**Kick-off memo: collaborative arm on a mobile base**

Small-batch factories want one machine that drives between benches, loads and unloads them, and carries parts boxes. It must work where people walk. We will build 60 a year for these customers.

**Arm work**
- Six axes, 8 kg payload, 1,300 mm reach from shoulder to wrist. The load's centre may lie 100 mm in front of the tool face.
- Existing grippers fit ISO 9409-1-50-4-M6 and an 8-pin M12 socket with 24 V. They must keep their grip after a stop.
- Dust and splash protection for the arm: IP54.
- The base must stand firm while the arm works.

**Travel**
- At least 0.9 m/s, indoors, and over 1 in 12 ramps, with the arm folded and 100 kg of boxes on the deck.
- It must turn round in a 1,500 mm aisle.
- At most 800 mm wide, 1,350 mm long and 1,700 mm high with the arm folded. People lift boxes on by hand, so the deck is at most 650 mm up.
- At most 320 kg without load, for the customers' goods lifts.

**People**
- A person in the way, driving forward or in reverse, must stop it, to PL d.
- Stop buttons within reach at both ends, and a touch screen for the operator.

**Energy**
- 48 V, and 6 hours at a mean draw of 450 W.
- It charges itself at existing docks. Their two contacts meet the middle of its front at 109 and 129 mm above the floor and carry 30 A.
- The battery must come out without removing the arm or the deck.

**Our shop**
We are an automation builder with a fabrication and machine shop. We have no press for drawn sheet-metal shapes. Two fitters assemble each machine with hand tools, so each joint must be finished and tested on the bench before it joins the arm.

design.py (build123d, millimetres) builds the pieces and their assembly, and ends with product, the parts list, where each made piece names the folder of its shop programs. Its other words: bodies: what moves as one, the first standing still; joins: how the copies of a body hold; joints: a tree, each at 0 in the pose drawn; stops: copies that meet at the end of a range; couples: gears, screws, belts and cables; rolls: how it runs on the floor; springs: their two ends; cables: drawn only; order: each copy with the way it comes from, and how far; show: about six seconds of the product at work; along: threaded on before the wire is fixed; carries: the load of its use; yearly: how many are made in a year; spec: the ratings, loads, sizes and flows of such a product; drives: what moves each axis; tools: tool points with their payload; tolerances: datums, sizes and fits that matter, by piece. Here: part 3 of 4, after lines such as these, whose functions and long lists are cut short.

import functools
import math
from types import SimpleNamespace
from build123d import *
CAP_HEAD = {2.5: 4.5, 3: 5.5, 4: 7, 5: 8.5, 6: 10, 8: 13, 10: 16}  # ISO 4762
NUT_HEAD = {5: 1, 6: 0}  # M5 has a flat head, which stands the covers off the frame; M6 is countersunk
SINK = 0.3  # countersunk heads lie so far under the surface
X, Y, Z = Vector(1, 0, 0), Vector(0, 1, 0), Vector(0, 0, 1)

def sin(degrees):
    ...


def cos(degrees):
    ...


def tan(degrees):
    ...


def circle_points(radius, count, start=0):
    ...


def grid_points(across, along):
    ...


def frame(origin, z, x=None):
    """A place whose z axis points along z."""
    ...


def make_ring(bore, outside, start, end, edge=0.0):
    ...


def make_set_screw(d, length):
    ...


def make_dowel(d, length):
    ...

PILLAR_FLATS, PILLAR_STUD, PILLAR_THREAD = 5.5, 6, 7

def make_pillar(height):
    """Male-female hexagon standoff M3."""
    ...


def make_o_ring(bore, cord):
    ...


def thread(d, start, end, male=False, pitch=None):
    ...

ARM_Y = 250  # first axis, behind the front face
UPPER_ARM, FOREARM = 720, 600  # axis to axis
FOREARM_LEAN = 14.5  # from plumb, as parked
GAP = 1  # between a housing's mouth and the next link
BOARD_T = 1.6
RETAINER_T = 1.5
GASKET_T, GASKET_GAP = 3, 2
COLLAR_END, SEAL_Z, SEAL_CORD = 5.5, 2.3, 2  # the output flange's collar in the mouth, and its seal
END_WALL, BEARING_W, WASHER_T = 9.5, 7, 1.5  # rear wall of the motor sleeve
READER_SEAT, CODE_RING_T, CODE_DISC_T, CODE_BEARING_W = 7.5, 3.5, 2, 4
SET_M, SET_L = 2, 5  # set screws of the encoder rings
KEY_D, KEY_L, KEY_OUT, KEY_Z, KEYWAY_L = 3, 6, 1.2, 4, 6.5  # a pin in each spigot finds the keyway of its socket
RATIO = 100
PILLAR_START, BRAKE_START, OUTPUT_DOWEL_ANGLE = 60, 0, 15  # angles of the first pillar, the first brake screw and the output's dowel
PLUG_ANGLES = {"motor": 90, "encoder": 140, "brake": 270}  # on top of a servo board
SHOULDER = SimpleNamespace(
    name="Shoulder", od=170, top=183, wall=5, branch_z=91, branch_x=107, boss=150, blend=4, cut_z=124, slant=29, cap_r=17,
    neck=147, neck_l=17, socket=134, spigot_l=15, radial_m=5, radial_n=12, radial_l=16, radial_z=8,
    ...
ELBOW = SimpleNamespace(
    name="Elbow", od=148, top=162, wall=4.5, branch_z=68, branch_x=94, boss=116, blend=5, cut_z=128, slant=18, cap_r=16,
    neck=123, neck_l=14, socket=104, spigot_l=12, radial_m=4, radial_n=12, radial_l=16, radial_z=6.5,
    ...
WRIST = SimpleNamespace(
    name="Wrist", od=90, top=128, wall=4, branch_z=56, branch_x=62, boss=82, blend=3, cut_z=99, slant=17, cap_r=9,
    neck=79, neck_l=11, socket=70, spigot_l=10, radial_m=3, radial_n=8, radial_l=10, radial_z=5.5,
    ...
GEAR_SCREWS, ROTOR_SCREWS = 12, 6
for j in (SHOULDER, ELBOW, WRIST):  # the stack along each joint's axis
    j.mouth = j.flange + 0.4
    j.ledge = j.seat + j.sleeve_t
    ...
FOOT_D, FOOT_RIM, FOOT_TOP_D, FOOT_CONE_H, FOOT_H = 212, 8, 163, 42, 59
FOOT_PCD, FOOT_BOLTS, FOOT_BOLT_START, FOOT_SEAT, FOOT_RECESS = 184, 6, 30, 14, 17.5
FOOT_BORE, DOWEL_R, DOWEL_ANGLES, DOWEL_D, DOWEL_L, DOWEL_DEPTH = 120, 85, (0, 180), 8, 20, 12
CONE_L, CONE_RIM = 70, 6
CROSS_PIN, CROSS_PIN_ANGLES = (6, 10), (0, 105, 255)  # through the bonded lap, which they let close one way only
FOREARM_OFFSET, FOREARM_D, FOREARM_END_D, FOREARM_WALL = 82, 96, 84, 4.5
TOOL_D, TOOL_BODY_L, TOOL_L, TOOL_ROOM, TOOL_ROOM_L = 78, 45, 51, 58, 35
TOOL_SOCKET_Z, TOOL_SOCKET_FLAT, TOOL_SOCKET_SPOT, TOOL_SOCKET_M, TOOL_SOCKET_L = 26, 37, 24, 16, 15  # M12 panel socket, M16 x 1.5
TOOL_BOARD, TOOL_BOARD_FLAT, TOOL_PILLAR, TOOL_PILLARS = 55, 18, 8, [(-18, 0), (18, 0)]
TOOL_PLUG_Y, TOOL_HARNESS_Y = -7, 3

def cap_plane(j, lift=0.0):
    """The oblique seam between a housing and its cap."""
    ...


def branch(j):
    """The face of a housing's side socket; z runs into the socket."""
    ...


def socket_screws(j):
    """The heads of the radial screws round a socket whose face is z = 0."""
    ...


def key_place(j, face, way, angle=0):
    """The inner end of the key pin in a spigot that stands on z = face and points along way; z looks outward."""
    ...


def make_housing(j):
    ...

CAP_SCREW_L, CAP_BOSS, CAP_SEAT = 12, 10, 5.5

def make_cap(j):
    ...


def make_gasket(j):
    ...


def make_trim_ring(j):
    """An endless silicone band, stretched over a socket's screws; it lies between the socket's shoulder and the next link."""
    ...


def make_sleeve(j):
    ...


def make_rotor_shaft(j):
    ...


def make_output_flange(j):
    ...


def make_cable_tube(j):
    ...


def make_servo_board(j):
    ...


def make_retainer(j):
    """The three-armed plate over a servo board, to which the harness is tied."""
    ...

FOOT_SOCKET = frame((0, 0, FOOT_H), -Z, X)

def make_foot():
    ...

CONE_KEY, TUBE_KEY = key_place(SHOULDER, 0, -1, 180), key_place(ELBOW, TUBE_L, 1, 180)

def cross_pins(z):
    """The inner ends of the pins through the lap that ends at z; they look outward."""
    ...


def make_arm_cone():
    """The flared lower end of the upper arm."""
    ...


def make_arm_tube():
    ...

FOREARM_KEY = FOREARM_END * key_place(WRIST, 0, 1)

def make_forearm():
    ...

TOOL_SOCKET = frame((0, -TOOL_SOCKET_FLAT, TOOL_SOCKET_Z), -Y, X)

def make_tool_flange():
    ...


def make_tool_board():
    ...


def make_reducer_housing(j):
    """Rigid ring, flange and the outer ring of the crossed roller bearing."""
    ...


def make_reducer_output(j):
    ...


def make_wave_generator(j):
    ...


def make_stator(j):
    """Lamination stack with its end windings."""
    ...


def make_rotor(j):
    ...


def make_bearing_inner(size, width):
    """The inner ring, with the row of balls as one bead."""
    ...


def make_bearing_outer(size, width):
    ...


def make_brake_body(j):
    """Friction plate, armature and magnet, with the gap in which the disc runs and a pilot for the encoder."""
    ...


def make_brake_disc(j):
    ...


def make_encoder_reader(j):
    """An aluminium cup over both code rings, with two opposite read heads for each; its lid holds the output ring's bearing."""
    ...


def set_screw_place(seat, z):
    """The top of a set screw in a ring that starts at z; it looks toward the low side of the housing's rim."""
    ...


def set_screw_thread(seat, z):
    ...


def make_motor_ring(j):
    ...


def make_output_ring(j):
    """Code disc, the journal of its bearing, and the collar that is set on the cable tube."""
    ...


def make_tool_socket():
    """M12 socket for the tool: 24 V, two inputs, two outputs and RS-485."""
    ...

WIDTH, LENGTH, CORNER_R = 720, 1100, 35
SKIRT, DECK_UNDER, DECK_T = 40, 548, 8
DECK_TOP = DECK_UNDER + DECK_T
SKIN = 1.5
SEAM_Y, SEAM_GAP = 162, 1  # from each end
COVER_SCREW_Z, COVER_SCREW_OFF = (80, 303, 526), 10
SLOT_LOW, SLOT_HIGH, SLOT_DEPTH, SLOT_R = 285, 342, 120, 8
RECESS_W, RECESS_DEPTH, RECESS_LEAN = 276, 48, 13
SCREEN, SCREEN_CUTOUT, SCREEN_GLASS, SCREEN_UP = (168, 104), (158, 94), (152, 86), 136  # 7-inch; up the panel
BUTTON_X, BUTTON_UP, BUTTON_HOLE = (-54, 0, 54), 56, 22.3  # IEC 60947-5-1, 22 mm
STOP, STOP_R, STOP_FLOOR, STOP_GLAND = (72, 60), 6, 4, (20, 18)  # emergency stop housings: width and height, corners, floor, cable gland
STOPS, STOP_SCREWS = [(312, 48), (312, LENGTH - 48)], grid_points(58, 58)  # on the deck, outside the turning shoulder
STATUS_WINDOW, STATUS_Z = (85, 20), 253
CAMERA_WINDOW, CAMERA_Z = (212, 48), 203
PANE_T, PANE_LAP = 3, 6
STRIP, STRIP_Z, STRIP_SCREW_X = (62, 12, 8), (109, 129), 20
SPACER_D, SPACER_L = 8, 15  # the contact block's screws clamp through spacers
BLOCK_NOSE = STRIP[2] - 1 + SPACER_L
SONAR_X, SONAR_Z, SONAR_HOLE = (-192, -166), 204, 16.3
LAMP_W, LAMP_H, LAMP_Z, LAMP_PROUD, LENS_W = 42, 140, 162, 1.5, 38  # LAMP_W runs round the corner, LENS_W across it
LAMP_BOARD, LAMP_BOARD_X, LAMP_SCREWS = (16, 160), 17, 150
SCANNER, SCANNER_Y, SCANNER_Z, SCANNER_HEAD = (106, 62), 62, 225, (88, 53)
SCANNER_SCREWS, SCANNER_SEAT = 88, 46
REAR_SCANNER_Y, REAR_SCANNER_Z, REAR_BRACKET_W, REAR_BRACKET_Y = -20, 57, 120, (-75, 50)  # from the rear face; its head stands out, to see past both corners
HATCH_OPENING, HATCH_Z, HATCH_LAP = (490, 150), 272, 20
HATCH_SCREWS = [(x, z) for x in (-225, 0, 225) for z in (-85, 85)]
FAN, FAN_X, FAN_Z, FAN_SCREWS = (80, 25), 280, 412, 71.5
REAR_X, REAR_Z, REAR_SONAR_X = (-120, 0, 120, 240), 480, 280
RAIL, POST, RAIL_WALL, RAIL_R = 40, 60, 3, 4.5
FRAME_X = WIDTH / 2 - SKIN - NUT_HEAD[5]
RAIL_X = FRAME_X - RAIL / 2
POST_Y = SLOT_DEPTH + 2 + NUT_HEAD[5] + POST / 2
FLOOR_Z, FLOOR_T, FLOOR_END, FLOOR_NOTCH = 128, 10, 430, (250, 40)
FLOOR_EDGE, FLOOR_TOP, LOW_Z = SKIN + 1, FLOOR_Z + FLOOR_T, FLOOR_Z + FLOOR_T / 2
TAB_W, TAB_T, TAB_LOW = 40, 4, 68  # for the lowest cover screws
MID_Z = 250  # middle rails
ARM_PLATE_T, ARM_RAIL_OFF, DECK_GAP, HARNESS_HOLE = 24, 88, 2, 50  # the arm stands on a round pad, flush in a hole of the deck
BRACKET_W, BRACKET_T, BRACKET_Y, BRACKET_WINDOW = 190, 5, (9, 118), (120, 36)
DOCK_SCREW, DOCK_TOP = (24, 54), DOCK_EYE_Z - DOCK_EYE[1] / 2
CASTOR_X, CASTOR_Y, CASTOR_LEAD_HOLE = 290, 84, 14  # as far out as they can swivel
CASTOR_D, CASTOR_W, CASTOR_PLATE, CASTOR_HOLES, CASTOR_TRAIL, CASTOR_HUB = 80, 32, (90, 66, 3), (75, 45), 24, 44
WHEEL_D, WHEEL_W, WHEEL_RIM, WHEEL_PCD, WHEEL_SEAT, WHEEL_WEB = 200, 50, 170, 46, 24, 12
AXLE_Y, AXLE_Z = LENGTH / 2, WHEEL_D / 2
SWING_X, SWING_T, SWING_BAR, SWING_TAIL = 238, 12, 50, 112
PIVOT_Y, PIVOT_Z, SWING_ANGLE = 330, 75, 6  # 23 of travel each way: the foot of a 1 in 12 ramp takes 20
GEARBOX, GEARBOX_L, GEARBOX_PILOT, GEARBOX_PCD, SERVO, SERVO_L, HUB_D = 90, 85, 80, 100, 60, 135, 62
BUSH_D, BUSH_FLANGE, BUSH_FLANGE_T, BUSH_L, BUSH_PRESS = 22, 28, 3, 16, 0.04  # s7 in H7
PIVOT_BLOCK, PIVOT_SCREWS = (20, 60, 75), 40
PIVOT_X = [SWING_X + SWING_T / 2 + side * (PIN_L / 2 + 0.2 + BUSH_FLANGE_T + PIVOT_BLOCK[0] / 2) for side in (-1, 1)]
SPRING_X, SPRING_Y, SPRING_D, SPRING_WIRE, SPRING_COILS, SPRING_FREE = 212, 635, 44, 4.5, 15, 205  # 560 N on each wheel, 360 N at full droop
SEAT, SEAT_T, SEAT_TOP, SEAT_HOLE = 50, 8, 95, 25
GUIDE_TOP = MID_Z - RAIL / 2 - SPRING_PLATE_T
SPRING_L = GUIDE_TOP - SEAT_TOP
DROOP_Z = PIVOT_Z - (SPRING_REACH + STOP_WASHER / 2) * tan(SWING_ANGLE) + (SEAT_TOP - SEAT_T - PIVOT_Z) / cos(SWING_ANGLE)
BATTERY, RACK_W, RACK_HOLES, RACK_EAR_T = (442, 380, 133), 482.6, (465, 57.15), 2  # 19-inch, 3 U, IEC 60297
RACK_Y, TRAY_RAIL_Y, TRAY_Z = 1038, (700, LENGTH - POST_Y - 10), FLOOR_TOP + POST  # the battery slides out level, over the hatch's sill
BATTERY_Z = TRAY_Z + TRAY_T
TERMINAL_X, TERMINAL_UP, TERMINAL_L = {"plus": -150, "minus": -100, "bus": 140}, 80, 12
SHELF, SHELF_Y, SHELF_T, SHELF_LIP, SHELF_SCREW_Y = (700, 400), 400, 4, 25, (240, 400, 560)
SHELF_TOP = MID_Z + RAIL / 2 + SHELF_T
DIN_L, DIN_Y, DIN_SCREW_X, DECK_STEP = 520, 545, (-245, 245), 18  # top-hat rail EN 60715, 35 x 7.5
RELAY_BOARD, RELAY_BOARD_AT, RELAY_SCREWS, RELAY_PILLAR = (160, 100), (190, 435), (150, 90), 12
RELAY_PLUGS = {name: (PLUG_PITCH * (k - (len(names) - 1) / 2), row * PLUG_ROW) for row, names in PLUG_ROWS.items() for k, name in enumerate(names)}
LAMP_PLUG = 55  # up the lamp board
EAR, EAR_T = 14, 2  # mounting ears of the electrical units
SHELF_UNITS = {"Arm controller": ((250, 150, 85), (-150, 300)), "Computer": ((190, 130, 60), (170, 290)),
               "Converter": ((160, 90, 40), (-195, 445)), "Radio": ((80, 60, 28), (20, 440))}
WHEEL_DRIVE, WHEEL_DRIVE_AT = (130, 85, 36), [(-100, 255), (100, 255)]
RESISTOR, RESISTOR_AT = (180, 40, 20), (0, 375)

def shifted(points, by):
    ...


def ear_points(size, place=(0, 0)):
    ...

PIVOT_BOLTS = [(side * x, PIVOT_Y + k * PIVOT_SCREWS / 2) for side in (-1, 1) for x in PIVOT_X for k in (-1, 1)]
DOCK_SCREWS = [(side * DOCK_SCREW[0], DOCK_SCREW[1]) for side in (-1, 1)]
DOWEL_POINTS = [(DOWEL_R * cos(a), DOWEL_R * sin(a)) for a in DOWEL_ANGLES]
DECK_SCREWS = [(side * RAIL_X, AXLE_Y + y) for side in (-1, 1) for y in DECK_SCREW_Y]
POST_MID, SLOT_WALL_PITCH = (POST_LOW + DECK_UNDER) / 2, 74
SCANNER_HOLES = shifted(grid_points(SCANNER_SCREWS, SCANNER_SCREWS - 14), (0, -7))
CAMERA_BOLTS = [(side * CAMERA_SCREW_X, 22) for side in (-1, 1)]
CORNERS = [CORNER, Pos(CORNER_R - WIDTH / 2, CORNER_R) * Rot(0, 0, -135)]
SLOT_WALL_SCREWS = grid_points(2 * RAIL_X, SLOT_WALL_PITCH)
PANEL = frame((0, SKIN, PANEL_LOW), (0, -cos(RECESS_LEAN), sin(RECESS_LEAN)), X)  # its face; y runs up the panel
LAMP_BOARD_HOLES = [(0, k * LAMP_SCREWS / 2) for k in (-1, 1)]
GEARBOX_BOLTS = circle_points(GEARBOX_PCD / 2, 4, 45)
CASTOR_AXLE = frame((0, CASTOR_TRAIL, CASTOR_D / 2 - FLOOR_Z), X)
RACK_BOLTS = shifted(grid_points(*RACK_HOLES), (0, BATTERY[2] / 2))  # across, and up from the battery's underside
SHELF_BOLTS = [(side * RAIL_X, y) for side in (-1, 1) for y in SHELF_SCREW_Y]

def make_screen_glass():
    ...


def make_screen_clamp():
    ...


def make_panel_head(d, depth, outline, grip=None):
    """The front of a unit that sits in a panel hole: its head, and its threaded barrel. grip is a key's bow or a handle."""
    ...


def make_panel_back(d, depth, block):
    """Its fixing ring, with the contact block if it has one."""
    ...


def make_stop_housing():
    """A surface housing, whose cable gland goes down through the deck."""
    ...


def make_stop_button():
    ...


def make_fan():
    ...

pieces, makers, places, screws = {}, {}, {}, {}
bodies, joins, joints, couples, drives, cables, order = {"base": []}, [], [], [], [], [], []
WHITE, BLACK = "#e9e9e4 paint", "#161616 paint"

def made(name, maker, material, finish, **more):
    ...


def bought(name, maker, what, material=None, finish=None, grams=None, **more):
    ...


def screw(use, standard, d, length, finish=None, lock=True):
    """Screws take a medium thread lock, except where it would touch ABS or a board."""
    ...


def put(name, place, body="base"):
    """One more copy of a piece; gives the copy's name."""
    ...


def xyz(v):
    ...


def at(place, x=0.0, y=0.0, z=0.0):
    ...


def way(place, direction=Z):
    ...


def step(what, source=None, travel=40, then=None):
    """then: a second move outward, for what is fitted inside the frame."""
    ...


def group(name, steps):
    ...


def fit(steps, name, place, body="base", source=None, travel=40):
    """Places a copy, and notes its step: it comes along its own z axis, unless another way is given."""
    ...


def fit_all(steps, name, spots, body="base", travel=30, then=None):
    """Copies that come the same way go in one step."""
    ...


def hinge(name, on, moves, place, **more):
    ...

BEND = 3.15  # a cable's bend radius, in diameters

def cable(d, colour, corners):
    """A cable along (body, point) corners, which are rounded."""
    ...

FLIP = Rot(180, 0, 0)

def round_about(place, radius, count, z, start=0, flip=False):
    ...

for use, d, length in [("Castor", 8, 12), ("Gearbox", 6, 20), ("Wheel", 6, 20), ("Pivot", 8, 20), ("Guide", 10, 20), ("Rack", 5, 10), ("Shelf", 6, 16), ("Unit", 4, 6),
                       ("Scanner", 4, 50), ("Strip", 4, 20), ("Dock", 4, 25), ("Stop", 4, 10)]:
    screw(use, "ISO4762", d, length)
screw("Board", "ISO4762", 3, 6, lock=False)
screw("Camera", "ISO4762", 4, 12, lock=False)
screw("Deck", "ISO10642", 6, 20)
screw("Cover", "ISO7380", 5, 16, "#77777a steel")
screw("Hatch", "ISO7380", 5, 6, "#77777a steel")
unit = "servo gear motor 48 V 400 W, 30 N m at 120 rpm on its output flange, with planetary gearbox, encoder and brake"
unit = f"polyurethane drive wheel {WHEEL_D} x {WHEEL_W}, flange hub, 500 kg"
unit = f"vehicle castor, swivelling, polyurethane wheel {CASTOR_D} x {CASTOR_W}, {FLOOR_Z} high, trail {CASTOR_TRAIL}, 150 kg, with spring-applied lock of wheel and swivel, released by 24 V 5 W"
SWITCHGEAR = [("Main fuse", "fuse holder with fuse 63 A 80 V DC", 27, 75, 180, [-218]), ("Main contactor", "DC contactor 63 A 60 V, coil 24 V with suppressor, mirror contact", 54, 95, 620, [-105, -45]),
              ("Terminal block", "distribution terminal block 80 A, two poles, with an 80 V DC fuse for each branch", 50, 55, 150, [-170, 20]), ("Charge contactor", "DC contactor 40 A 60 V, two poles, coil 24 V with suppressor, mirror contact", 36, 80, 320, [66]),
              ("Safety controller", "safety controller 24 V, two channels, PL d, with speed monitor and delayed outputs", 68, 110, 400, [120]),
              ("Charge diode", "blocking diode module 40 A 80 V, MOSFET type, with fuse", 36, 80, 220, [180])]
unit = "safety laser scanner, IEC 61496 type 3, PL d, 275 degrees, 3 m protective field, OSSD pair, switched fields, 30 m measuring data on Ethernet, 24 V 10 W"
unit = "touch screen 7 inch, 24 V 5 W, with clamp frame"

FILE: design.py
bought("Touch screen glass", make_screen_glass, unit, "glass", "#474a7c plastic", 35)
bought("Touch screen clamp", make_screen_clamp, unit, "steel", "zinc steel", 60)
bought("Fan", make_fan, "axial fan 80 x 80 x 25, 24 V 2 W, 64 m3/h, with filter mat and finger guard", "PBT-GF30", "black plastic", 85)
FLUSH_BUTTON = [(13, 0), (13, 3, 1), (9.5, 3), (9.5, 5, 1), (0, 5)]
# Units in panel holes: what each is, thread, barrel, contact block, finish, outline of the head, grip.
PANEL_UNITS = {
    "Pause button": ("push button 22 mm, momentary, red, 1 NC", 22, 13, 38, "#b3201c plastic", [(14, 0), (14, 8, 1), (11, 8), (11, 12, 1.5), (0, 12)], None),
    "Start button": ("short stainless push button for a 22.3 hole, momentary, two NO contacts, 24 V", 22, 13, 24, "stainless steel", FLUSH_BUTTON, None),
    "Brake release button": ("short stainless push button for a 22.3 hole, momentary, two NO contacts, 24 V", 22, 13, 24, "stainless steel", FLUSH_BUTTON, None),
    "Key switch": ("on-off key switch with key, for a 22.3 hole, one NO contact, 60 V", 22, 13, 38, "#151515 plastic", [(14, 0), (14, 10, 2), (0, 10)], (24, 22, 3)),
    "Isolator switch": ("battery isolator switch 100 A 60 V DC, 22 mm", 22, 13, 55, "#b3201c plastic", [(22, 0), (22, 10, 2), (0, 10)], (44, 16, 9)),
    "Charge socket": ("charging socket 30 mm, 2 poles, 40 A, with cap", 30, 13, 24, "#151515 plastic", [(20, 0), (20, 4), (17, 4), (17, 14, 2), (0, 14)], None),
    "Aerial": ("dome aerial 2.4 and 5 GHz, M16 stud", 16, 18, 0, "#151515 plastic", [(24, 0), (24, 16, 7), (0, 16)], None),
    "Ultrasonic sensor": ("ultrasonic distance sensor M16, 24 V", 16, 24, 0, "#4a4a48 plastic", [(9, 0), (9, 2, 0.6), (6.5, 2), (6.5, 1), (0, 1)], None)}
FRONT_UNITS = ("Pause button", "Start button", "Key switch")
REAR_UNITS = ("Brake release button", "Aerial", "Charge socket", "Isolator switch")
unit = "emergency stop station, 40 mm mushroom, turn to release, two NC contacts, in a surface housing 72 x 72 x 60 with cable gland"
bought("Emergency stop housing", make_stop_housing, unit, "PA6", "#e0c020 plastic", 190)
bought("Emergency stop button", make_stop_button, unit, "PA6", "#b3201c plastic", 40)
for name, (what, d, depth, block, finish, outline, grip) in PANEL_UNITS.items():
    bought(name, functools.partial(make_panel_head, d, depth, outline, grip), what, "PA6", finish, 25, threads=[thread(d, (0, 0, 0), (0, 0, -depth), True, 1.5)])
    bought(f"{name} back", functools.partial(make_panel_back, d, depth, block), what, "PA6", "grey plastic", 4 + block, threads=[thread(d, (0, 0, -SKIN), (0, 0, -SKIN - 6), False, 1.5)])


def upright(points, z, flip=False):
    return [Pos(x, y, z) * (FLIP if flip else Pos()) for x, y in points]


def weld(copy, *others):
    joins.extend([copy, other, "weld"] for other in others)
    return copy


def fit_panel_unit(steps, name, place):
    fit(steps, name, place)
    fit(steps, f"{name} back", place, source=-way(place), travel=30)


# ---------------------------------------------------------------- base: welded frame (MAG fillet welds)

REAR = Pos(0, LENGTH) * Rot(0, 0, 180)  # turns what is drawn for the front to the rear
SIDES = {"left": -1, "right": 1}
SEAMS = (SEAM_Y, LENGTH - SEAM_Y)
frames, posts, side_rails, tabs = {}, {}, {}, {}
for side in (-1, 1):
    steps, along = [], lambda z: frame((side * RAIL_X, AXLE_Y, z), -Y, X)
    front = put("Post", Pos(side * RAIL_X, POST_Y, POST_MID))
    side_rails[side] = [put("Side rail", along(LOW_Z)), put("Side rail", along(MID_Z)), put("Top rail", along(DECK_UNDER - POST / 2))]
    steps += [step(front), step(side_rails[side], Y)]
    posts[side] = [front, fit(steps, "Post", REAR * Pos(-side * RAIL_X, POST_Y, POST_MID), source=Y)]
    for rail in side_rails[side]:
        weld(rail, *posts[side])
    tabs[side] = [weld(fit(steps, "Cover tab", frame((side * (FRAME_X - TAB_T), y, 0), X * side, Y * side), source=-Z), post) for y, post in zip(SEAMS, posts[side])]
    frames[side] = steps
order += frames[-1]
both = lambda table, k: [table[side][k] for side in (-1, 1)]
floors = [weld(fit(order, name, end * Pos(0, 0, FLOOR_Z), source=X), *both(side_rails, 0)) for name, end in (("Front floor plate", Pos()), ("Rear floor plate", REAR))]
cross = lambda y, z, *others, name="Cross rail": weld(fit(order, name, frame((0, y, z), X, Y), source=X), *others)
deep = functools.partial(cross, name="Deep cross rail")
cross(POST_Y + 10, FLOOR_TOP + RAIL / 2, *both(posts, 0), floors[0])
tray_rails = [deep(y, TRAY_Z - POST / 2, *ends, floors[1]) for y, ends in zip(TRAY_RAIL_Y, (both(side_rails, 0), both(posts, 1)))]
weld(fit(order, "Battery tray", Pos()), *tray_rails)
cross(SPRING_Y, MID_Z, *both(side_rails, 1))
arm_rails = [deep(ARM_Y + k * ARM_RAIL_OFF, DECK_TOP - ARM_PLATE_T - POST / 2, *ends) for k, ends in ((-1, both(posts, 0)), (1, both(side_rails, 2)))]
cross(SPRING_Y, DECK_UNDER - RAIL / 2, *both(side_rails, 2))
cross(LENGTH - POST_Y + 10, DECK_UNDER - RAIL / 2, *both(posts, 1))
order += [group("right frame", frames[1]), step("@right frame", X)]
arm_plate = weld(fit(order, "Arm plate", Pos(0, ARM_Y, DECK_TOP - ARM_PLATE_T)), *arm_rails)
weld(fit(order, "Scanner bracket", Pos(), source=-Y, travel=130), floors[0])
weld(fit(order, "Rear scanner bracket", REAR, source=-Z), floors[1])
for name, (x, y) in zip(("Foot dowel", "Foot diamond pin"), DOWEL_POINTS):
    joins.append([fit(order, name, Pos(x, ARM_Y + y, DECK_TOP - DOWEL_DEPTH)), arm_plate, "press"])


def set_nuts(d, owner, mouths, outward):
    joins.extend([nut, owner, "crimp"] for nut in fit_all(order, f"Rivet nut M{d}", [frame(mouth, outward) for mouth in mouths]))


for side in (-1, 1):
    for y, post, tab in zip(SEAMS, posts[side], tabs[side]):
        for owner, heights in ((tab, COVER_SCREW_Z[:1]), (post, COVER_SCREW_Z[1:])):
            set_nuts(5, owner, [(side * FRAME_X, y + k * COVER_SCREW_OFF, z) for k in (-1, 1) for z in heights], X * side)
    set_nuts(5, posts[side][0], [(x, POST_Y - POST / 2, (SLOT_LOW + SLOT_HIGH) / 2 + z) for x, z in SLOT_WALL_SCREWS if x * side > 0], -Y)
    set_nuts(6, side_rails[side][1], [(x, y, MID_Z + RAIL / 2) for x, y in SHELF_BOLTS if x * side > 0], Z)
    set_nuts(6, side_rails[side][2], [(x, y, DECK_UNDER) for x, y in DECK_SCREWS if x * side > 0], Z)

# ---------------------------------------------------------------- base: castors and sprung drive wheels

wheels, springs, stops = [], [], []
for end, y in (("front", CASTOR_Y), ("rear", LENGTH - CASTOR_Y)):
    for hand, side in SIDES.items():
        name, place = f"{end} {hand} castor", Pos(side * CASTOR_X, y, FLOOR_Z)
        parts = [put("Castor plate", place), put("Castor fork", place, name), put("Castor wheel", place * CASTOR_AXLE, f"{name} wheel")]
        order.append(step(parts, -Z))
        fit_all(order, screws["Castor"], [place * p for p in upright(grid_points(*CASTOR_HOLES), -CASTOR_PLATE[2], True)], travel=14)
        hinge(name, "base", name, place, holds_by=parts[:2])
        hinge(f"{name} wheel", name, f"{name} wheel", place * CASTOR_AXLE, holds_by=parts[1:])
        wheels.append([f"{name} wheel", parts[2]])

for hand, side in SIDES.items():
    swing, wheel, out = f"{hand} swing arm", f"{hand} wheel", X * side
    axle = frame((side * SWING_X, AXLE_Y, AXLE_Z), out, (0, AXLE_Y - PIVOT_Y, AXLE_Z - PIVOT_Z))
    pivot = frame((side * (SWING_X + SWING_T / 2), PIVOT_Y, PIVOT_Z), X, Y)
    arm = put("Swing arm", axle, swing)
    steps = [step(arm)]
    weld(fit(steps, "Pivot pin", pivot, swing, travel=70), arm)
    seat = weld(fit(steps, "Spring seat", Pos(side * SPRING_X, SPRING_Y, SEAT_TOP - SEAT_T), swing, -out), arm)
    motor = [put("Wheel gear motor", axle, swing), put("Wheel gear motor output", axle, wheel)]
    steps.append(step(motor, -out))
    fit_all(steps, screws["Gearbox"], [axle * p for p in upright(GEARBOX_BOLTS, SWING_T)], swing)
    tyre = put("Drive wheel tyre", axle, wheel)
    steps.append(step([put("Drive wheel hub", axle, wheel), tyre], out))
    fit_all(steps, screws["Wheel"], round_about(axle, WHEEL_PCD / 2, 6, WHEEL_SEAT + WHEEL_WEB), wheel, 60)
    for x, away in zip(PIVOT_X, (-side, side)):
        centre = Vector(side * x, PIVOT_Y, PIVOT_Z)
        block = put("Pivot block", frame(centre, X, Y))
        bearing = [step(block)]
        joins.append([fit(bearing, "Pivot bush", frame(centre - X * away * (PIVOT_BLOCK[0] / 2 + BUSH_FLANGE_T), X * away), source=-X * away), block, "press"])
        steps += [group(f"{block} with bush", bearing), step(f"@{block} with bush", X * away, 30)]
    spot = Pos(side * SPRING_X, SPRING_Y)
    fit(order, "Spring washer", spot * Pos(0, 0, GUIDE_TOP), source=-Z)
    guide = fit(order, "Spring guide", spot, source=-Z)
    fit(order, screws["Guide"], spot * Pos(0, 0, MID_Z - RAIL / 2 + RAIL_WALL), travel=70)
    spring = fit(order, "Suspension spring", spot * Pos(0, 0, SEAT_TOP), source=-Z, travel=150)
    order += [group(f"{hand} drive", steps), step(f"@{hand} drive", -Z, 120)]
    fit_all(order, screws["Pivot"], upright([p for p in PIVOT_BOLTS if p[0] * side > 0], FLOOR_TOP), travel=45, then=out * 200)
    washer = fit(order, "Stop washer", spot * Pos(0, 0, DROOP_Z) * FLIP)
    fit(order, screws["Guide"], spot * Pos(0, 0, DROOP_Z - 2.5) * FLIP)
    hinge(swing, "base", swing, pivot, range=[-SWING_ANGLE, SWING_ANGLE])  # the wheel droops only where the floor falls away
    hinge(wheel, swing, wheel, frame(axle.position, X))
    stops += [{"joint": swing, "at": SWING_ANGLE, "between": [seat, guide]}, {"joint": swing, "at": -SWING_ANGLE, "between": [seat, washer]}]
    springs.append({"copy": spring, "from": ["base", xyz(at(spot, z=SEAT_TOP + SPRING_L))], "to": [swing, xyz(at(spot, z=SEAT_TOP))]})
    drives.append({"joint": wheel, "by": motor, "rated": 30, "peak": 70, "speed": 600, "brake": True})  # 1.27 N m, geared 25 to 1
    wheels.append([wheel, tyre])

# ---------------------------------------------------------------- base: drives, sensors and shelf


def fit_unit(steps, name, size, place, z, then=None):
    steps.append(step(put(name, Pos(*place, z)), Z, 45, then))
    fit_all(steps, screws["Unit"], upright(ear_points(size, place), z + EAR_T), travel=50, then=then)


def fit_scanner(place):
    head = place * Pos(0, 0, SCANNER[1])
    order.append(step([put("Laser scanner base", place), put("Laser scanner head", head), put("Laser scanner display window", head)], Z))
    fit_all(order, screws["Scanner"], [place * p for p in upright(SCANNER_HOLES, SCANNER_SEAT)], travel=70)


FRONT_SCANNER, REAR_SCANNER = Pos(0, SCANNER_Y, SCANNER_Z), REAR * Pos(0, REAR_SCANNER_Y, REAR_SCANNER_Z)
for place in WHEEL_DRIVE_AT:
    fit_unit(order, "Wheel servo drive", WHEEL_DRIVE, place, FLOOR_TOP, X * WIDTH)
fit_unit(order, "Braking resistor", RESISTOR, RESISTOR_AT, FLOOR_TOP, X * WIDTH)

steps = [step(put("Contact block", Pos()))]
for z in STRIP_Z:
    strip = frame((0, STRIP[2] - 1, z), Y, X)
    fit(steps, "Charging strip", strip, source=-Y)
    for name, lift in (("Spacer", 0), ("Strip washer", SPACER_L), (screws["Strip"], SPACER_L + 1)):
        fit_all(steps, name, [strip * Pos(k * STRIP_SCREW_X, 0, lift) for k in (-1, 1)], travel=24)
order += [group("charging contacts", steps), step("@charging contacts", -Y, 80)]
fit_all(order, "Spacer", upright(DOCK_SCREWS, FLOOR_TOP), travel=20)
fit(order, "Dock receiver", Pos(0, 0, DOCK_TOP), source=-Y, travel=80)
fit_all(order, screws["Dock"], upright(DOCK_SCREWS, DOCK_TOP + EAR_T))
fit(order, "Depth camera", Pos(0, CAMERA_BOLTS[0][1], SCANNER_Z - BRACKET_T), source=-Y)
fit_all(order, screws["Camera"], upright(CAMERA_BOLTS, SCANNER_Z))
fit_scanner(FRONT_SCANNER)
fit_scanner(REAR_SCANNER)

steps = [step(put("Shelf", Pos(0, 0, SHELF_TOP - SHELF_T)))]
for name, (size, place) in SHELF_UNITS.items():
    fit_unit(steps, name, size, place, SHELF_TOP)
board_posts = shifted(grid_points(*RELAY_SCREWS), RELAY_BOARD_AT)
fit_all(steps, f"Pillar {RELAY_PILLAR} mm", upright(board_posts, SHELF_TOP))
fit(steps, "Relay board", Pos(*RELAY_BOARD_AT, SHELF_TOP + RELAY_PILLAR))
fit_all(steps, screws["Board"], upright(board_posts, SHELF_TOP + RELAY_PILLAR + BOARD_T))
din_rail = put("DIN rail", Pos(0, DIN_Y, SHELF_TOP))
gear = [step(din_rail)]
for name, *_, spots in SWITCHGEAR:
    joins += [[fit(gear, name, Pos(x, DIN_Y, SHELF_TOP), travel=20), din_rail, "snap"] for x in spots]
steps += [group("switchgear", gear), step("@switchgear", Z)]
fit_all(steps, screws["Unit"], upright([(x, DIN_Y) for x in DIN_SCREW_X], SHELF_TOP + 1))
order += [group("electrics", steps), step("@electrics", Z, 8, X * (WIDTH + 20))]
fit_all(order, screws["Shelf"], upright(SHELF_BOLTS, SHELF_TOP), travel=150, then=X * WIDTH)

# ---------------------------------------------------------------- base: covers (TIG stitch welds inside the front cover)


def fit_lamps(steps, end, cover):
    for corner in CORNERS:
        place = end * corner * Rot(0, 0, -90)
        lens = put("Lamp lens", place)
        lamp, board = [step(lens)], place * frame((0, LAMP_BOARD_X, LAMP_Z), Y, -X)
        fit(lamp, "Lamp board", board, source=-way(board))
        fit_all(lamp, "Lamp screw", [board * p for p in upright(LAMP_BOARD_HOLES, 0, True)])
        steps += [group(f"{lens} with board", lamp), step(f"@{lens} with board", -way(board), 30)]
        joins.append([lens, cover, "glue"])


def cover_screws(ys):
    fit_all(order, screws["Cover"], [frame((side * WIDTH / 2, y, z), X * side) for side in (-1, 1) for y in ys for z in COVER_SCREW_Z], travel=15)


def facing(x, z, y=0.0):
    return frame((x, y, z), -Y, X)


wall = facing(0, (SLOT_LOW + SLOT_HIGH) / 2, POST_Y - POST / 2 - NUT_HEAD[5])
fit(order, "Slot wall", wall, source=Z, travel=100)
fit_all(order, screws["Cover"], [wall * p for p in upright(SLOT_WALL_SCREWS, SKIN)], travel=15)
cover = put("Front cover", Pos())
steps = [step(cover)]
weld(fit(steps, "Slot floor", Pos(0, 0, SLOT_LOW - SKIN), source=Y, travel=170), cover)
roof = weld(fit(steps, "Slot roof", Pos(0, 0, SLOT_HIGH), source=Y, travel=170), cover)
cheeks = [weld(fit(steps, "Recess cheek", frame((x, SKIN, SLOT_HIGH + SKIN), X, Y), source=Y), cover) for x in (-RECESS_W / 2 - SKIN, RECESS_W / 2)]
weld(fit(steps, "Screen panel", PANEL * Pos(0, 0, -SKIN), source=Z), *cheeks, roof)
for name, z in (("Camera window", CAMERA_Z), ("Status window", STATUS_Z)):
    joins.append([fit(steps, name, facing(0, z, SKIN + PANE_T), source=Y), cover, "glue"])
screen = PANEL * Pos(0, SCREEN_UP)
steps.append(step([put("Touch screen", screen), put("Touch screen glass", screen)], way(screen)))
fit(steps, "Touch screen clamp", screen, source=-way(screen))
for name, x in zip(FRONT_UNITS, BUTTON_X):
    fit_panel_unit(steps, name, PANEL * Pos(x, BUTTON_UP))
for x in SONAR_X:
    fit_panel_unit(steps, "Ultrasonic sensor", facing(x, SONAR_Z))
fit_lamps(steps, Pos(), cover)
order += [group("front", steps), step("@front", -Y, 200)]
cover_screws([SEAM_Y - COVER_SCREW_OFF])

cover = put("Rear cover", REAR)
steps = [step(cover)]
hatch = REAR * facing(0, HATCH_Z)
joins += [[nut, cover, "press"] for nut in fit_all(steps, "Clinch nut", [hatch * p for p in upright(HATCH_SCREWS, -SKIN, True)])]
for name, x in zip(REAR_UNITS, REAR_X):
    fit_panel_unit(steps, name, REAR * facing(x, REAR_Z))
for side in (-1, 1):
    fit_panel_unit(steps, "Ultrasonic sensor", REAR * facing(side * REAR_SONAR_X, SONAR_Z))
    fan = REAR * facing(side * FAN_X, FAN_Z, SKIN)
    fit(steps, "Fan", fan, source=-Y)
    fit_all(steps, "Fan screw", [fan * p for p in upright(grid_points(FAN_SCREWS, FAN_SCREWS), SKIN)])
fit_lamps(steps, REAR, cover)
order += [group("rear", steps), step("@rear", Y, 200)]
cover_screws([LENGTH - SEAM_Y + COVER_SCREW_OFF])
fit(order, "Battery", Pos(0, RACK_Y, BATTERY_Z), source=Y, travel=460)
fit_all(order, screws["Rack"], [frame((x, RACK_Y + RACK_EAR_T, BATTERY_Z + up), Y) for x, up in RACK_BOLTS], travel=80)
fit(order, "Service hatch", hatch)
fit_all(order, screws["Hatch"], [hatch * p for p in upright(HATCH_SCREWS, SKIN)], travel=15)
deck = fit(order, "Deck", Pos(0, 0, DECK_UNDER))
fit_all(order, screws["Deck"], upright(DECK_SCREWS, DECK_TOP - SINK))
joins.append([fit(order, "Harness bush", Pos(0, ARM_Y, DECK_TOP)), arm_plate, "press"])
stop_places = upright(STOPS, DECK_TOP)
for place in stop_places:
    order.append(step([put("Emergency stop housing", place), put("Emergency stop button", place * Pos(0, 0, STOP[1]))], Z))
    fit_all(order, screws["Stop"], [place * p for p in upright(STOP_SCREWS, STOP_FLOOR)], travel=80)
for side in (-1, 1):
    fit(order, "Side cover", frame((side * (WIDTH / 2 - SKIN), AXLE_Y, 0), X * side, Y * side))
cover_screws([SEAM_Y + COVER_SCREW_OFF, LENGTH - SEAM_Y - COVER_SCREW_OFF])

# ---------------------------------------------------------------- arm: parts list

for j in (SHOULDER, ELBOW, WRIST):
    n, of = j.name, lambda maker, j=j: functools.partial(maker, j)
    made(f"{n} housing", of(make_housing), "aluminium A356", WHITE)
    made(f"{n} cap", of(make_cap), "PA12", BLACK)
    made(f"{n} cap gasket", of(make_gasket), "foam", "black foam")
    made(f"{n} trim ring", of(make_trim_ring), "silicone", "#d6d6d2 plastic")
    made(f"{n} motor sleeve", of(make_sleeve), "aluminium 6061-T6", "aluminium")
    made(f"{n} rotor shaft", of(make_rotor_shaft), "alloy steel 42CrMo4", "blackened steel")
    made(f"{n} output flange", of(make_output_flange), "aluminium 7075-T6", "aluminium")
    made(f"{n} cable tube", of(make_cable_tube), "aluminium 6061-T6", "aluminium")
    unit = f"strain wave reducer, {j.gear}, {RATIO} to 1, {j.gear_nm[0]} N m, peak {j.gear_nm[1]} N m, bore {j.bore}, sealed, with crossed roller bearing"
    bought(f"{n} reducer housing", of(make_reducer_housing), unit, "alloy steel", "grey steel", j.gear_grams[0])
    bought(f"{n} reducer output", of(make_reducer_output), unit, "bearing steel", "bright steel", j.gear_grams[1],
           threads=[thread(j.out_m, (x, y, -GAP), (x, y, 2 * j.out_m - GAP)) for x, y in circle_points(j.out_pcd / 2, GEAR_SCREWS)])
    bought(f"{n} wave generator", of(make_wave_generator), unit, "alloy steel", "bright steel", j.gear_grams[2],
           threads=[thread(j.in_m, (x, y, j.input_z), (x, y, j.input_z - j.stub_l + 1)) for x, y in circle_points(j.in_pcd / 2, ROTOR_SCREWS)])
    unit = f"frameless torque motor {j.stator} x {j.stack}, bore {j.rotor}, {j.motor_nm} N m, 48 V, {j.motor_amps} A, {j.motor_rpm} rpm, with winding thermistor"
    bought(f"{n} motor stator", of(make_stator), unit, "electrical steel and copper", "copper", j.motor_grams[0])
    bought(f"{n} motor rotor", of(make_rotor), unit, "steel and magnets", "nickel", j.motor_grams[1])
    unit = f"thin section bearing {j.bearing[0]} x {j.bearing[1]} x {BEARING_W}, radial, sealed, clearance C3"
    bought(f"{n} bearing inner ring", functools.partial(make_bearing_inner, j.bearing, BEARING_W), unit, "bearing steel", "bright steel", round(0.3 * j.bearing[0]))
    bought(f"{n} bearing outer ring", functools.partial(make_bearing_outer, j.bearing, BEARING_W), unit, "bearing steel", "bright steel", round(0.55 * j.bearing[0]))
    bought(f"{n} wave washer", functools.partial(make_ring, j.bearing[1] - 6, j.bearing[1] - 0.4, 0, WASHER_T),
           f"wave washer {j.bearing[1] - 6} x {j.bearing[1] - 0.4}, 3 free, for bearing preload", "spring steel", "blackened steel", 1.5)
    unit = f"spring-applied brake {j.brake_nm} N m, 24 V {j.brake_w} W, hollow, {j.brake} x {j.brake_l}"
    bought(f"{n} brake body", of(make_brake_body), unit, "mild steel S235", "zinc steel", j.brake_grams[0])
    bought(f"{n} brake disc", of(make_brake_disc), unit, "steel hub with linings", "black linings", j.brake_grams[1])
    unit = f"dual magnetic absolute encoder {j.brake}, 17 bit on the motor, 19 bit on the output, 5 V, with a {j.code_bearing[0]} x {j.code_bearing[1]} x {CODE_BEARING_W} ball bearing at its output ring"
    bought(f"{n} encoder reader", of(make_encoder_reader), unit, "aluminium case", "black paint", round(j.brake ** 2 / 60))
    bought(f"{n} encoder bearing inner ring", functools.partial(make_bearing_inner, j.code_bearing, CODE_BEARING_W), unit, "bearing steel", "bright steel", round(0.13 * j.code_bearing[0]))
    bought(f"{n} encoder bearing outer ring", functools.partial(make_bearing_outer, j.code_bearing, CODE_BEARING_W), unit, "bearing steel", "bright steel", round(0.13 * j.code_bearing[0]))
    bought(f"{n} output encoder ring", of(make_output_ring), unit, "steel", "black magnetic track on steel", round(0.9 * j.code_bearing[0]), threads=set_screw_thread(j.tube_seat, j.collar_z))
    bought(f"{n} motor encoder ring", of(make_motor_ring), f"magnetic code ring for the dual encoder {j.brake}, bore {j.ring_seat:g}, on a set-screw hub", "steel", "black magnetic track on steel",
           round(j.flats / 2), threads=set_screw_thread(j.ring_seat, j.motor_ring_z))
    bought(f"{n} dowel", functools.partial(make_dowel, j.dowel_d, j.dowel_l), f"ISO2338 {j.dowel_d}x{j.dowel_l}")
    bought(f"{n} seal", functools.partial(make_o_ring, j.seal, SEAL_CORD), f"ORING {j.seal}x{SEAL_CORD}")
    screw(f"{n} reducer", "ISO4762", j.flange_m, j.flange_l)
    screw(f"{n} output", "ISO4762", j.out_m, j.out_l)
    screw(f"{n} rotor", "ISO4762", j.in_m, j.in_l)
    screw(f"{n} brake", "ISO4762", j.brake_m, j.brake_screw)
    screw(f"{n} socket", "ISO10642", j.radial_m, j.radial_l)
for j in (SHOULDER, WRIST):
    made(f"{j.board_name} servo board", functools.partial(make_servo_board, j), "FR4", "green")
    made(f"{j.board_name} wire retainer", functools.partial(make_retainer, j), "aluminium 5052-H32", "aluminium")
for height in (*SHOULDER.pillars, *ELBOW.pillars, *WRIST.pillars, TOOL_PILLAR, RELAY_PILLAR):
    bought(f"Pillar {height} mm", functools.partial(make_pillar, height), f"male-female hexagon standoff M3 x {height} + {PILLAR_STUD}, 5.5 across flats, brass", "brass", "brass",
           round(0.2 * height, 1), threads=[thread(3, (0, 0, 0), (0, 0, -PILLAR_STUD), True), thread(3, (0, 0, height), (0, 0, height - PILLAR_THREAD))])
bought("Encoder set screw with thread lock", functools.partial(make_set_screw, SET_M, SET_L), f"ISO4026 M{SET_M}x{SET_L}")
bought("Key pin", functools.partial(make_dowel, KEY_D, KEY_L), f"ISO2338 {KEY_D}x{KEY_L}")
bought("Cross pin", functools.partial(make_dowel, *CROSS_PIN), f"ISO2338 {CROSS_PIN[0]}x{CROSS_PIN[1]}")
screw("Cap", "ISO4762", 3, CAP_SCREW_L, "blackened steel")
screw("Foot", "ISO4762", 10, 35)
made("Foot", make_foot, "aluminium 6061-T6", WHITE)
made("Upper arm cone", make_arm_cone, "aluminium 6061-T6", WHITE)
made("Upper arm tube", make_arm_tube, "aluminium 6061-T6", WHITE)
made("Forearm", make_forearm, "aluminium A356", WHITE)
made("Tool flange", make_tool_flange, "aluminium 6061-T6", "polished aluminium")
made("Tool board", make_tool_board, "FR4", "green")
bought("Tool socket", make_tool_socket, "circular connector M12 A, 8 pins, panel, front mount, 30 V, 2 A, with a potted lead and its plug", "brass", "nickel", 21,
       threads=[thread(TOOL_SOCKET_M, (0, 0, 0), (0, 0, -TOOL_SOCKET_L), True, 1.5)])

# ---------------------------------------------------------------- arm: pose

FOOT = Pos(0, ARM_Y, DECK_TOP)
DOWN_FOREARM = Vector(0, -sin(FOREARM_LEAN), -cos(FOREARM_LEAN))
J1 = frame(at(FOOT, z=FOOT_H + GAP), Z, -X)
J2 = frame(at(J1, SHOULDER.branch_x + GAP, 0, SHOULDER.branch_z), -X, Z)
CONE = frame(at(J2, SHOULDER.branch_x, 0, SHOULDER.branch_z), Z, X)
TUBE = CONE * Pos(0, 0, CONE_L)
J3 = frame(at(J2, UPPER_ARM, 0, SHOULDER.branch_z - ELBOW.branch_z), -X, -Z)
FORE = frame(at(J3, z=-GAP), X, DOWN_FOREARM)
J4 = frame(at(FORE, FOREARM, 0, FOREARM_OFFSET - WRIST.branch_z), X, -DOWN_FOREARM)
J5 = frame(at(J4, z=-GAP - WRIST.branch_x) - Z * WRIST.branch_z, Z, X)
J6 = frame(at(J5, z=-GAP - WRIST.branch_x) + X * WRIST.branch_z, -X, Z)
TOOL = frame(at(J6, z=-GAP), X, -Z)
ELBOW_FOLD = 180 - FOREARM_LEAN

# Axis: name, size, place, the body of its housing, the body of its output, range, degrees a second, the socket that its output plugs into.
AXES = [("J1 base", SHOULDER, J1, "shoulder", "base", [-360, 360], 100, FOOT * FOOT_SOCKET),
        ("J2 shoulder", SHOULDER, J2, "upper arm", "shoulder", [-135, 135], 100, J1 * branch(SHOULDER)),
        ("J3 elbow", ELBOW, J3, "upper arm", "forearm", [ELBOW_FOLD - 168, ELBOW_FOLD + 168], 150, FORE),
        ("J4 wrist 1", WRIST, J4, "forearm", "wrist 1", [-360, 360], 150, J5 * branch(WRIST)),
        ("J5 wrist 2", WRIST, J5, "wrist 1", "wrist 2", [-360, 360], 180, J6 * branch(WRIST)),
        ("J6 tool", WRIST, J6, "wrist 2", "tool", [-360, 360], 180, TOOL)]
LEAD_Z, PLUG_H, LOW_PLUG_H = 4, 17, 8  # over a board: the lead of a plug that lies flat, and the tops of upright plugs


def press_pin(steps, name, place, owner, body, source=None):
    joins.append([fit(steps, name, place, body, source, 20), owner, "press"])


def build_joint(name, j, place, case, output, limits, speed, socket):
    """One joint, built aside as a group: gear and rotor, motor sleeve, housing, output flange, then the rear stack."""
    n, rotor, back, lift = j.name, f"{name} rotor", way(place), lambda z: place * Pos(0, 0, z)
    turned = frame(place.position, back, way(socket, X))  # the output stands as its socket does
    unit = [put(f"{n} reducer housing", place, case), put(f"{n} reducer output", turned, output), put(f"{n} wave generator", place, rotor)]
    gear = [step(unit)]
    shaft = fit(gear, f"{n} rotor shaft", place, rotor)
    fit_all(gear, screws[f"{n} rotor"], round_about(place, j.in_pcd / 2, ROTOR_SCREWS, j.input_z + j.hub_l), rotor, 90)
    magnets = fit(gear, f"{n} motor rotor", place, rotor, travel=90)
    bearing = [put(f"{n} bearing inner ring", lift(j.bearing_z), rotor), put(f"{n} bearing outer ring", lift(j.bearing_z), case)]
    gear.append(step(bearing, back, 50))
    sleeve = put(f"{n} motor sleeve", place, case)
    motor = [step(sleeve)]
    stator = fit(motor, f"{n} motor stator", place, case, -back, 90)
    gear += [group(f"{name} motor", motor), step(f"@{name} motor", back, 130)]
    housing = put(f"{n} housing", place, case)
    steps = [step(housing)]
    press_pin(steps, f"{n} dowel", place * Pos(*j.case_dowel, j.ledge + j.dowel_depth) * FLIP, housing, case)
    steps += [group(f"{name} cartridge", gear), step(f"@{name} cartridge", -back, 160)]
    fit_all(steps, screws[f"{n} reducer"], round_about(place, j.pcd / 2, GEAR_SCREWS, j.seat - j.flange_t, 15, True), case, 50)
    flange = put(f"{n} output flange", turned, output)
    hub = [step(flange)]
    tube = fit(hub, f"{n} cable tube", place, output, travel=20)
    fit(hub, f"{n} seal", lift(SEAL_Z), output, travel=10)
    press_pin(hub, f"{n} dowel", turned * Pos(*j.output_dowel, -GAP - j.dowel_depth), flange, output)
    press_pin(hub, "Key pin", turned * key_place(j, -GAP, -1), flange, output)
    steps += [group(f"{name} output", hub), step(f"@{name} output", -back, 180)]
    fit_all(steps, screws[f"{n} output"], round_about(turned, j.out_pcd / 2, GEAR_SCREWS, -GAP - j.web, 0, True), output)
    fit(steps, f"{n} wave washer", lift(j.brake_z - WASHER_T), case, travel=90)
    steps.append(step([put(f"{n} brake body", lift(j.brake_z), case), put(f"{n} brake disc", lift(j.brake_z), rotor)], back, 80))
    fit(steps, f"{n} motor encoder ring", place, rotor)
    fit(steps, "Encoder set screw with thread lock", place * set_screw_place(j.ring_seat, j.motor_ring_z), rotor, travel=8)
    steps.append(step([put(f"{n} encoder reader", lift(j.reader_z), case), put(f"{n} encoder bearing outer ring", lift(j.lid_z), case),
                       put(f"{n} encoder bearing inner ring", lift(j.lid_z), output), put(f"{n} output encoder ring", place, output)], back))
    fit_all(steps, screws[f"{n} brake"], round_about(place, j.brake_pcd / 2, 3, j.reader_z + READER_SEAT, BRAKE_START), case, 50)
    fit(steps, "Encoder set screw with thread lock", place * set_screw_place(j.tube_seat, j.collar_z), output, travel=8)
    posts = lambda z: [place * Rot(0, 0, PILLAR_START + 120 * k) * Pos(j.pillar_r, 0, z) for k in range(3)]
    fit_all(steps, f"Pillar {j.pillars[0]} mm", posts(j.tail_z), case, 70)
    fit(steps, f"{j.board_name} servo board", lift(j.board_z), case)
    fit_all(steps, f"Pillar {j.pillars[1]} mm", posts(j.board_z + BOARD_T), case)
    fit(steps, f"{j.board_name} wire retainer", lift(j.retainer_z), case)
    cap = put(f"{n} cap", place, case)
    lid = [step(cap)]
    gasket = fit(lid, f"{n} cap gasket", place * cap_plane(j, GASKET_GAP - GASKET_T).location * Pos(GASKET_GAP / 2 * tan(j.slant), 0), case, -back, 60)
    closing = [group(f"{name} cap", lid), step(f"@{name} cap", back, 50)]
    fit_all(closing, screws["Cap"], posts(j.retainer_z + RETAINER_T + CAP_SEAT), case, 25)
    joins.extend([[magnets, shaft, "glue"], [stator, sleeve, "glue"], [bearing[0], shaft, "press"], [tube, flange, "glue"], [gasket, cap, "glue"]])
    carried = name in ("J1 base", "J2 shoulder")  # these two housings turn on their outputs
    hinge(name, *((output, case) if carried else (case, output)), place, range=limits)
    hinge(rotor, case, rotor, place)
    couples.append({"follows": rotor, "drive": name, "ratio": RATIO if carried else -RATIO, "between": [unit[2], unit[1]], "unit": True})
    drives.append({"joint": name, "by": [stator, magnets], "rated": j.rated, "peak": j.peak, "speed": speed, "brake": True})
    # The leads pass the board's edge, and turn down into its upright plugs. The motor's is a flat cable.
    leads = [("motor", 0, j.lead_d, "orange", PLUG_H, [(j.lead_r, j.wall_z - 1), (j.lead_r, j.tail_z + 5), (j.lane_r, j.board_z - 6)]),
             *[("brake", beside, 1.4, "blue", LOW_PLUG_H, [(j.brake / 2, j.reader_z - 3), (j.lane_r, j.reader_z - 3)]) for beside in (-1, 1)],
             ("encoder", 0, 1.6, "grey", LOW_PLUG_H, [(j.brake / 2, j.reader_z + 4), (j.lane_r, j.reader_z + 4)])]
    for use, beside, d, colour, height, corners in leads:
        face = j.board_z + BOARD_T
        top = face + height + BEND * d
        cable(d, colour, [(case, at(place * Rot(0, 0, PLUG_ANGLES[use]), r, beside, z)) for r, z in [*corners, (j.lane_r, top), (j.plug_r, top), (j.plug_r, face)]])
    return group(name, steps), closing


def lock_socket(j, socket, body, owner, trim=True, steps=order):
    """The radial screws of a socket, and the trim ring over them."""
    fit_all(steps, screws[f"{j.name} socket"], [socket * p for p in socket_screws(j)], body, j.radial_l + 4)
    if trim:
        ring = put(f"{j.name} trim ring", socket, body)
        joins.append([ring, owner, "press"])  # it waits on the link beside the neck until the screws are in
        steps.append({"put": [ring], "in_place": "opened"})


built = [build_joint(*axis) for axis in AXES]
foot = fit(order, "Foot", FOOT)
fit_all(order, screws["Foot"], round_about(FOOT, FOOT_PCD / 2, FOOT_BOLTS, FOOT_SEAT, FOOT_BOLT_START), travel=80)
shoulder = [built[0][0], step("@J1 base"), built[1][0], step("@J2 shoulder", -X)]  # joined on the bench, where a driver reaches the lower screws
lock_socket(SHOULDER, J1 * branch(SHOULDER), "shoulder", "Shoulder housing-1", steps=shoulder)
order += [group("both shoulder joints", shoulder), step("@both shoulder joints", Z)]
lock_socket(SHOULDER, FOOT * FOOT_SOCKET, "base", foot)
cone = put("Upper arm cone", CONE, "upper arm")
link = [step(cone)]
arm_tube = fit(link, "Upper arm tube", TUBE, "upper arm", travel=60)
joins.append([arm_tube, cone, "glue"])
for pin in cross_pins(0):
    press_pin(link, "Cross pin", TUBE * pin, cone, "upper arm")
press_pin(link, "Key pin", CONE * CONE_KEY, cone, "upper arm")
press_pin(link, "Key pin", TUBE * TUBE_KEY, arm_tube, "upper arm")
order += [group("upper arm link", link), step("@upper arm link", Z)]
lock_socket(SHOULDER, J2 * branch(SHOULDER), "upper arm", "Shoulder housing-2")
order += [built[2][0], step("@J3 elbow", Z)]
lock_socket(ELBOW, J3 * branch(ELBOW), "upper arm", "Elbow housing-1")
forearm = fit(order, "Forearm", FORE, "forearm")
lock_socket(ELBOW, FORE, "forearm", forearm)
press_pin(order, "Key pin", FORE * FOREARM_KEY, forearm, "forearm")
order += [built[3][0], step("@J4 wrist 1", DOWN_FOREARM, 20)]
lock_socket(WRIST, J4 * branch(WRIST), "forearm", "Wrist housing-1", False)
order += [built[4][0], step("@J5 wrist 2", -X, 20)]
lock_socket(WRIST, J5 * branch(WRIST), "wrist 1", "Wrist housing-2")
order += [built[5][0], step("@J6 tool", -Z, 20)]
lock_socket(WRIST, J6 * branch(WRIST), "wrist 2", "Wrist housing-3")
tool_flange, tool_board = put("Tool flange", TOOL, "tool"), TOOL * Pos(0, 0, TOOL_ROOM_L - TOOL_PILLAR) * Rot(0, 180, 0)
steps = [step(tool_flange)]
fit(steps, "Tool socket", TOOL * TOOL_SOCKET, "tool", travel=20)
fit_all(steps, f"Pillar {TOOL_PILLAR} mm", [tool_board * p for p in upright(TOOL_PILLARS, -TOOL_PILLAR)], "tool", 50)
fit(steps, "Tool board", tool_board, "tool")
fit_all(steps, screws["Board"], [tool_board * p for p in upright(TOOL_PILLARS, BOARD_T)], "tool")
order += [group("tool flange", steps), step("@tool flange", way(TOOL), 20)]
lock_socket(WRIST, TOOL, "tool", tool_flange)
for _, closing in built:
    order += closing

# ---------------------------------------------------------------- arm: harness


def unit_plug(name, x):
    size, place = SHELF_UNITS[name]
    return Vector(place[0] + x, place[1], SHELF_TOP + size[2])


def axis_point(k, body, x, lane, z):
    """A point of a core in a link; lane counts toward the rear of the base."""
    place = AXES[k][2]
    return body, at(place, x, lane * math.copysign(1, way(place, Y).Y), z)


def to_plug(k, plug, x, d, lane, pin):
    """From x to a plug of a servo board: level into a power plug, or in a loop, tied to the retainer, down into a harness plug."""
    _, j, place, case, *_ = AXES[k]
    face = j.board_z + BOARD_T
    px, py = (j.power_plugs if d > HEAVY else j.harness_plugs)[plug]
    top = face + (LEAD_Z if d > HEAVY else PLUG_H + BEND * d)
    corners = [(x, py + pin if x else lane, top), (px, py + pin, top)] + [(px, py + pin, face)] * (d < HEAVY)
    return [(case, at(place, *p)) for p in corners]


def through_shaft(k, d, lane, pin):
    """From the mouth of a joint's cable tube to the servo board."""
    _, j, _, _, output, *_ = AXES[k]
    return [axis_point(k, output, 0, lane, -GAP - j.web), *to_plug(k, "tube", 0, d, lane, pin)]


def from_branch(k, d, lane, pin):
    """From the axis of a joint's side branch, up beside the motor, to the servo board."""
    _, j, _, case, *_ = AXES[k]
    return [axis_point(k, case, j.harness_x, lane, j.branch_z), *to_plug(k, "branch", j.harness_x, d, lane, pin)]


# The harness is of loose, finely stranded ETFE cores, which twist in the cable tubes; a turn shortens them by 3 mm, which the loops give.
# A contact of a harness plug takes 0.75 mm2, so a 1.5 mm2 core ends in two tails.
# Colour; then diameter, lane and place in the plug, as far as the elbow and beyond it.
CORES = [("red", (3.6, -6, -3.6), (2.1, -3.6, -4.5)),  # 48 V: 4 mm2, then 1.5 mm2
         ("black", (3.6, -2, 3.6), (2.1, -1.2, -1.5)),  # 0 V: 4 mm2, then 1.5 mm2
         ("green", (2, 2, 1.5), (2, 1.2, 1.5)),  # CAN pair and enable line
         ("orange", (1.6, 5, 4.5), (1.6, 3.6, 4.5))]  # kept 24 V: 0.75 mm2
TOOL_CORE = 1.3  # 0 V and 24 V to the tool board: AWG 22, as its JST XH plug takes
HEAVY = 3  # thicker cores end in the power plugs
for colour, near, far in CORES:
    start = unit_plug("Arm controller", 100 + 2 * near[1])
    riser = [("base", p) for p in (start, (start.X, start.Y, 440), (0, ARM_Y + near[1], 490))]
    bend = [("forearm", at(FORE, x, far[1] * math.copysign(1, way(FORE, Y).Y), z)) for x, z in ((0, FOREARM_OFFSET / 2), (FOREARM_OFFSET / 2, FOREARM_OFFSET))]
    cable(near[0], colour, riser + through_shaft(0, *near))
    cable(near[0], colour, from_branch(0, *near)[::-1] + through_shaft(1, *near))
    cable(near[0], colour, from_branch(1, *near)[::-1] + from_branch(2, *near))
    cable(far[0], colour, through_shaft(2, *far)[::-1] + bend + from_branch(3, *far))
    for k in (3, 4):
        cable(far[0], colour, through_shaft(k, *far)[::-1] + from_branch(k + 1, *far))
    if colour != "red":  # the tool takes no 48 V
        last = far[0] if colour == "green" else TOOL_CORE
        cable(last, colour, through_shaft(5, last, *far[1:])[::-1] + [("tool", at(tool_board, far[1], TOOL_HARNESS_Y, BOARD_T))])
cable(3, "grey", [("tool", at(tool_board, 0, y, BOARD_T + LEAD_Z)) for y in (TOOL_SOCKET_L - TOOL_SOCKET_FLAT, TOOL_PLUG_Y)])

# ---------------------------------------------------------------- base: cables


def terminal(name, k, row, x=0):
    """On the front (row -1) or rear (1) deck of a device on the rail."""
    *_, height, _, spots = next(g for g in SWITCHGEAR if g[0] == name)
    return Vector(spots[k] + x, DIN_Y + 32 * row, SHELF_TOP + height - DECK_STEP)


def relay_plug(name):
    return Vector(*RELAY_BOARD_AT, SHELF_TOP + RELAY_PILLAR + BOARD_T) + Vector(*RELAY_PLUGS[name])


def from_battery(name):
    start = Vector(TERMINAL_X[name], RACK_Y + RACK_EAR_T + TERMINAL_L, BATTERY_Z + TERMINAL_UP)
    return [start, start + Y * 28]


def from_rear_scanner(y, z):
    """Out of its side, up through the floor plate, and forward beside the battery."""
    return [Vector(*p) for p in ((SCANNER[0] / 2, y, 80), (90, y, 80), (90, y, 160), (258, y, 160), (258, y, z), (258, y - 120, z))]


def from_castor(side, y):
    """Up from the king pin, and along the base, inside the drive wheel."""
    x, z = side * CASTOR_X, 212
    return [Vector(x, y, FLOOR_Z), Vector(x, y, z)] + ([Vector(x, 200, z)] if y < AXLE_Y else [Vector(side * 247, y - 50, z), Vector(side * 247, 300, z)])


def from_stop(k, lane, z):
    """Down from the gland under the deck, and along the base as far as a lane across it."""
    start = at(stop_places[k], z=-STOP_GLAND[1])
    return [start, Vector(start.X, start.Y, z), Vector(start.X, lane, z)]


def behind(place, depth, lane, x=0, y=0):
    """From the back of a unit straight inward, as far as a lane across the base."""
    start, inward = at(place, x, y, -depth), -way(place)
    return [start, start + inward * ((lane - start.Y) / inward.Y)]


def behind_panel(name, place, lane, y=0):
    _, _, depth, block, *_ = PANEL_UNITS[name]
    return behind(place, SKIN + 6 + block if block else depth, lane, 0, y)


def behind_lamp(end, corner, lane):
    board = end * CORNERS[corner] * Rot(0, 0, -90) * frame((0, LAMP_BOARD_X, LAMP_Z), Y, -X)
    start, turn = at(board, 0, LAMP_PLUG), at(board, 0, LAMP_PLUG, -50)
    return [start, turn, Vector(turn.X, lane, turn.Z)]


def drive_plug(side, x):
    return Vector(side * (WHEEL_DRIVE_AT[1][0] + x), WHEEL_DRIVE_AT[1][1], FLOOR_TOP + WHEEL_DRIVE[2])


def from_drive(side, x, lane):
    start = drive_plug(side, x)
    return [start, start + Z * 28, Vector(start.X, lane, start.Z + 28)]


def from_strip(k, x, lane):
    y, z = BLOCK_NOSE + 4.2, STRIP_Z[k]
    return [Vector(math.copysign(STRIP_SCREW_X + CAP_HEAD[4] / 2, x), y, z), Vector(x, y, z), Vector(x, y, 200), Vector(x, lane, 200)]


def wire(d, colour, approach, z, end, body="base"):
    """From the end of its approach up to the height z, across the base, along it, and down onto its terminal."""
    last, room = Vector(approach[-1]), 6.4 * d
    corners = [Vector(last.X, last.Y, z)] * (len(approach) == 1 or abs(z - last.Z) > room)
    corners += [Vector(end.X, last.Y, z)] * (abs(end.X - last.X) > room and abs(end.Y - last.Y) > room)
    cable(d, colour, [("base", p) for p in [*approach, *corners]] + [(body, Vector(end.X, end.Y, z)), (body, end)])


BUTTONS = {name: PANEL * Pos(x, BUTTON_UP) for name, x in zip(FRONT_UNITS, BUTTON_X)}
REAR_UNITS_AT = {name: REAR * facing(x, REAR_Z) for name, x in zip(REAR_UNITS, REAR_X)}
on_front = lambda name, lane: behind_panel(name, BUTTONS[name], lane)
on_rear = lambda name, lane, y=0: behind_panel(name, REAR_UNITS_AT[name], lane, y)
scanner_back = facing(0, SCANNER_Z + 20, SCANNER_Y + SCANNER[0] / 2)
on_motor = lambda x: Vector(x, AXLE_Y, AXLE_Z + SERVO / 2 + 0.3)
# battery circuit
wire(8, "red", from_battery("plus"), 390, terminal("Main fuse", 0, 1))
wire(8, "red", on_rear("Isolator switch", 990, 9), 440, terminal("Main fuse", 0, -1))
wire(8, "red", on_rear("Isolator switch", 930, -9), 365, terminal("Terminal block", 0, 1, -18))
wire(8, "black", from_battery("minus"), 390, terminal("Terminal block", 0, 1, 18))
wire(8, "red", [terminal("Terminal block", 0, -1, -6)], 380, terminal("Main contactor", 0, -1, -12))
wire(8, "red", [terminal("Main contactor", 0, 1, -12)], 380, terminal("Main contactor", 1, 1, -12))
wire(8, "red", [terminal("Main contactor", 1, -1, -12)], 380, terminal("Terminal block", 1, -1, -18))
wire(8, "black", [terminal("Terminal block", 0, 1, 6)], 395, terminal("Terminal block", 1, 1, -6))
wire(6, "red", from_strip(1, 110, 188), 360, terminal("Charge contactor", 0, -1, -8))
wire(6, "black", from_strip(0, -110, 188), 385, terminal("Charge contactor", 0, -1.25, 8))
wire(8, "orange", [terminal("Charge contactor", 0, 1, 0)], 405, terminal("Terminal block", 0, 1, -6))
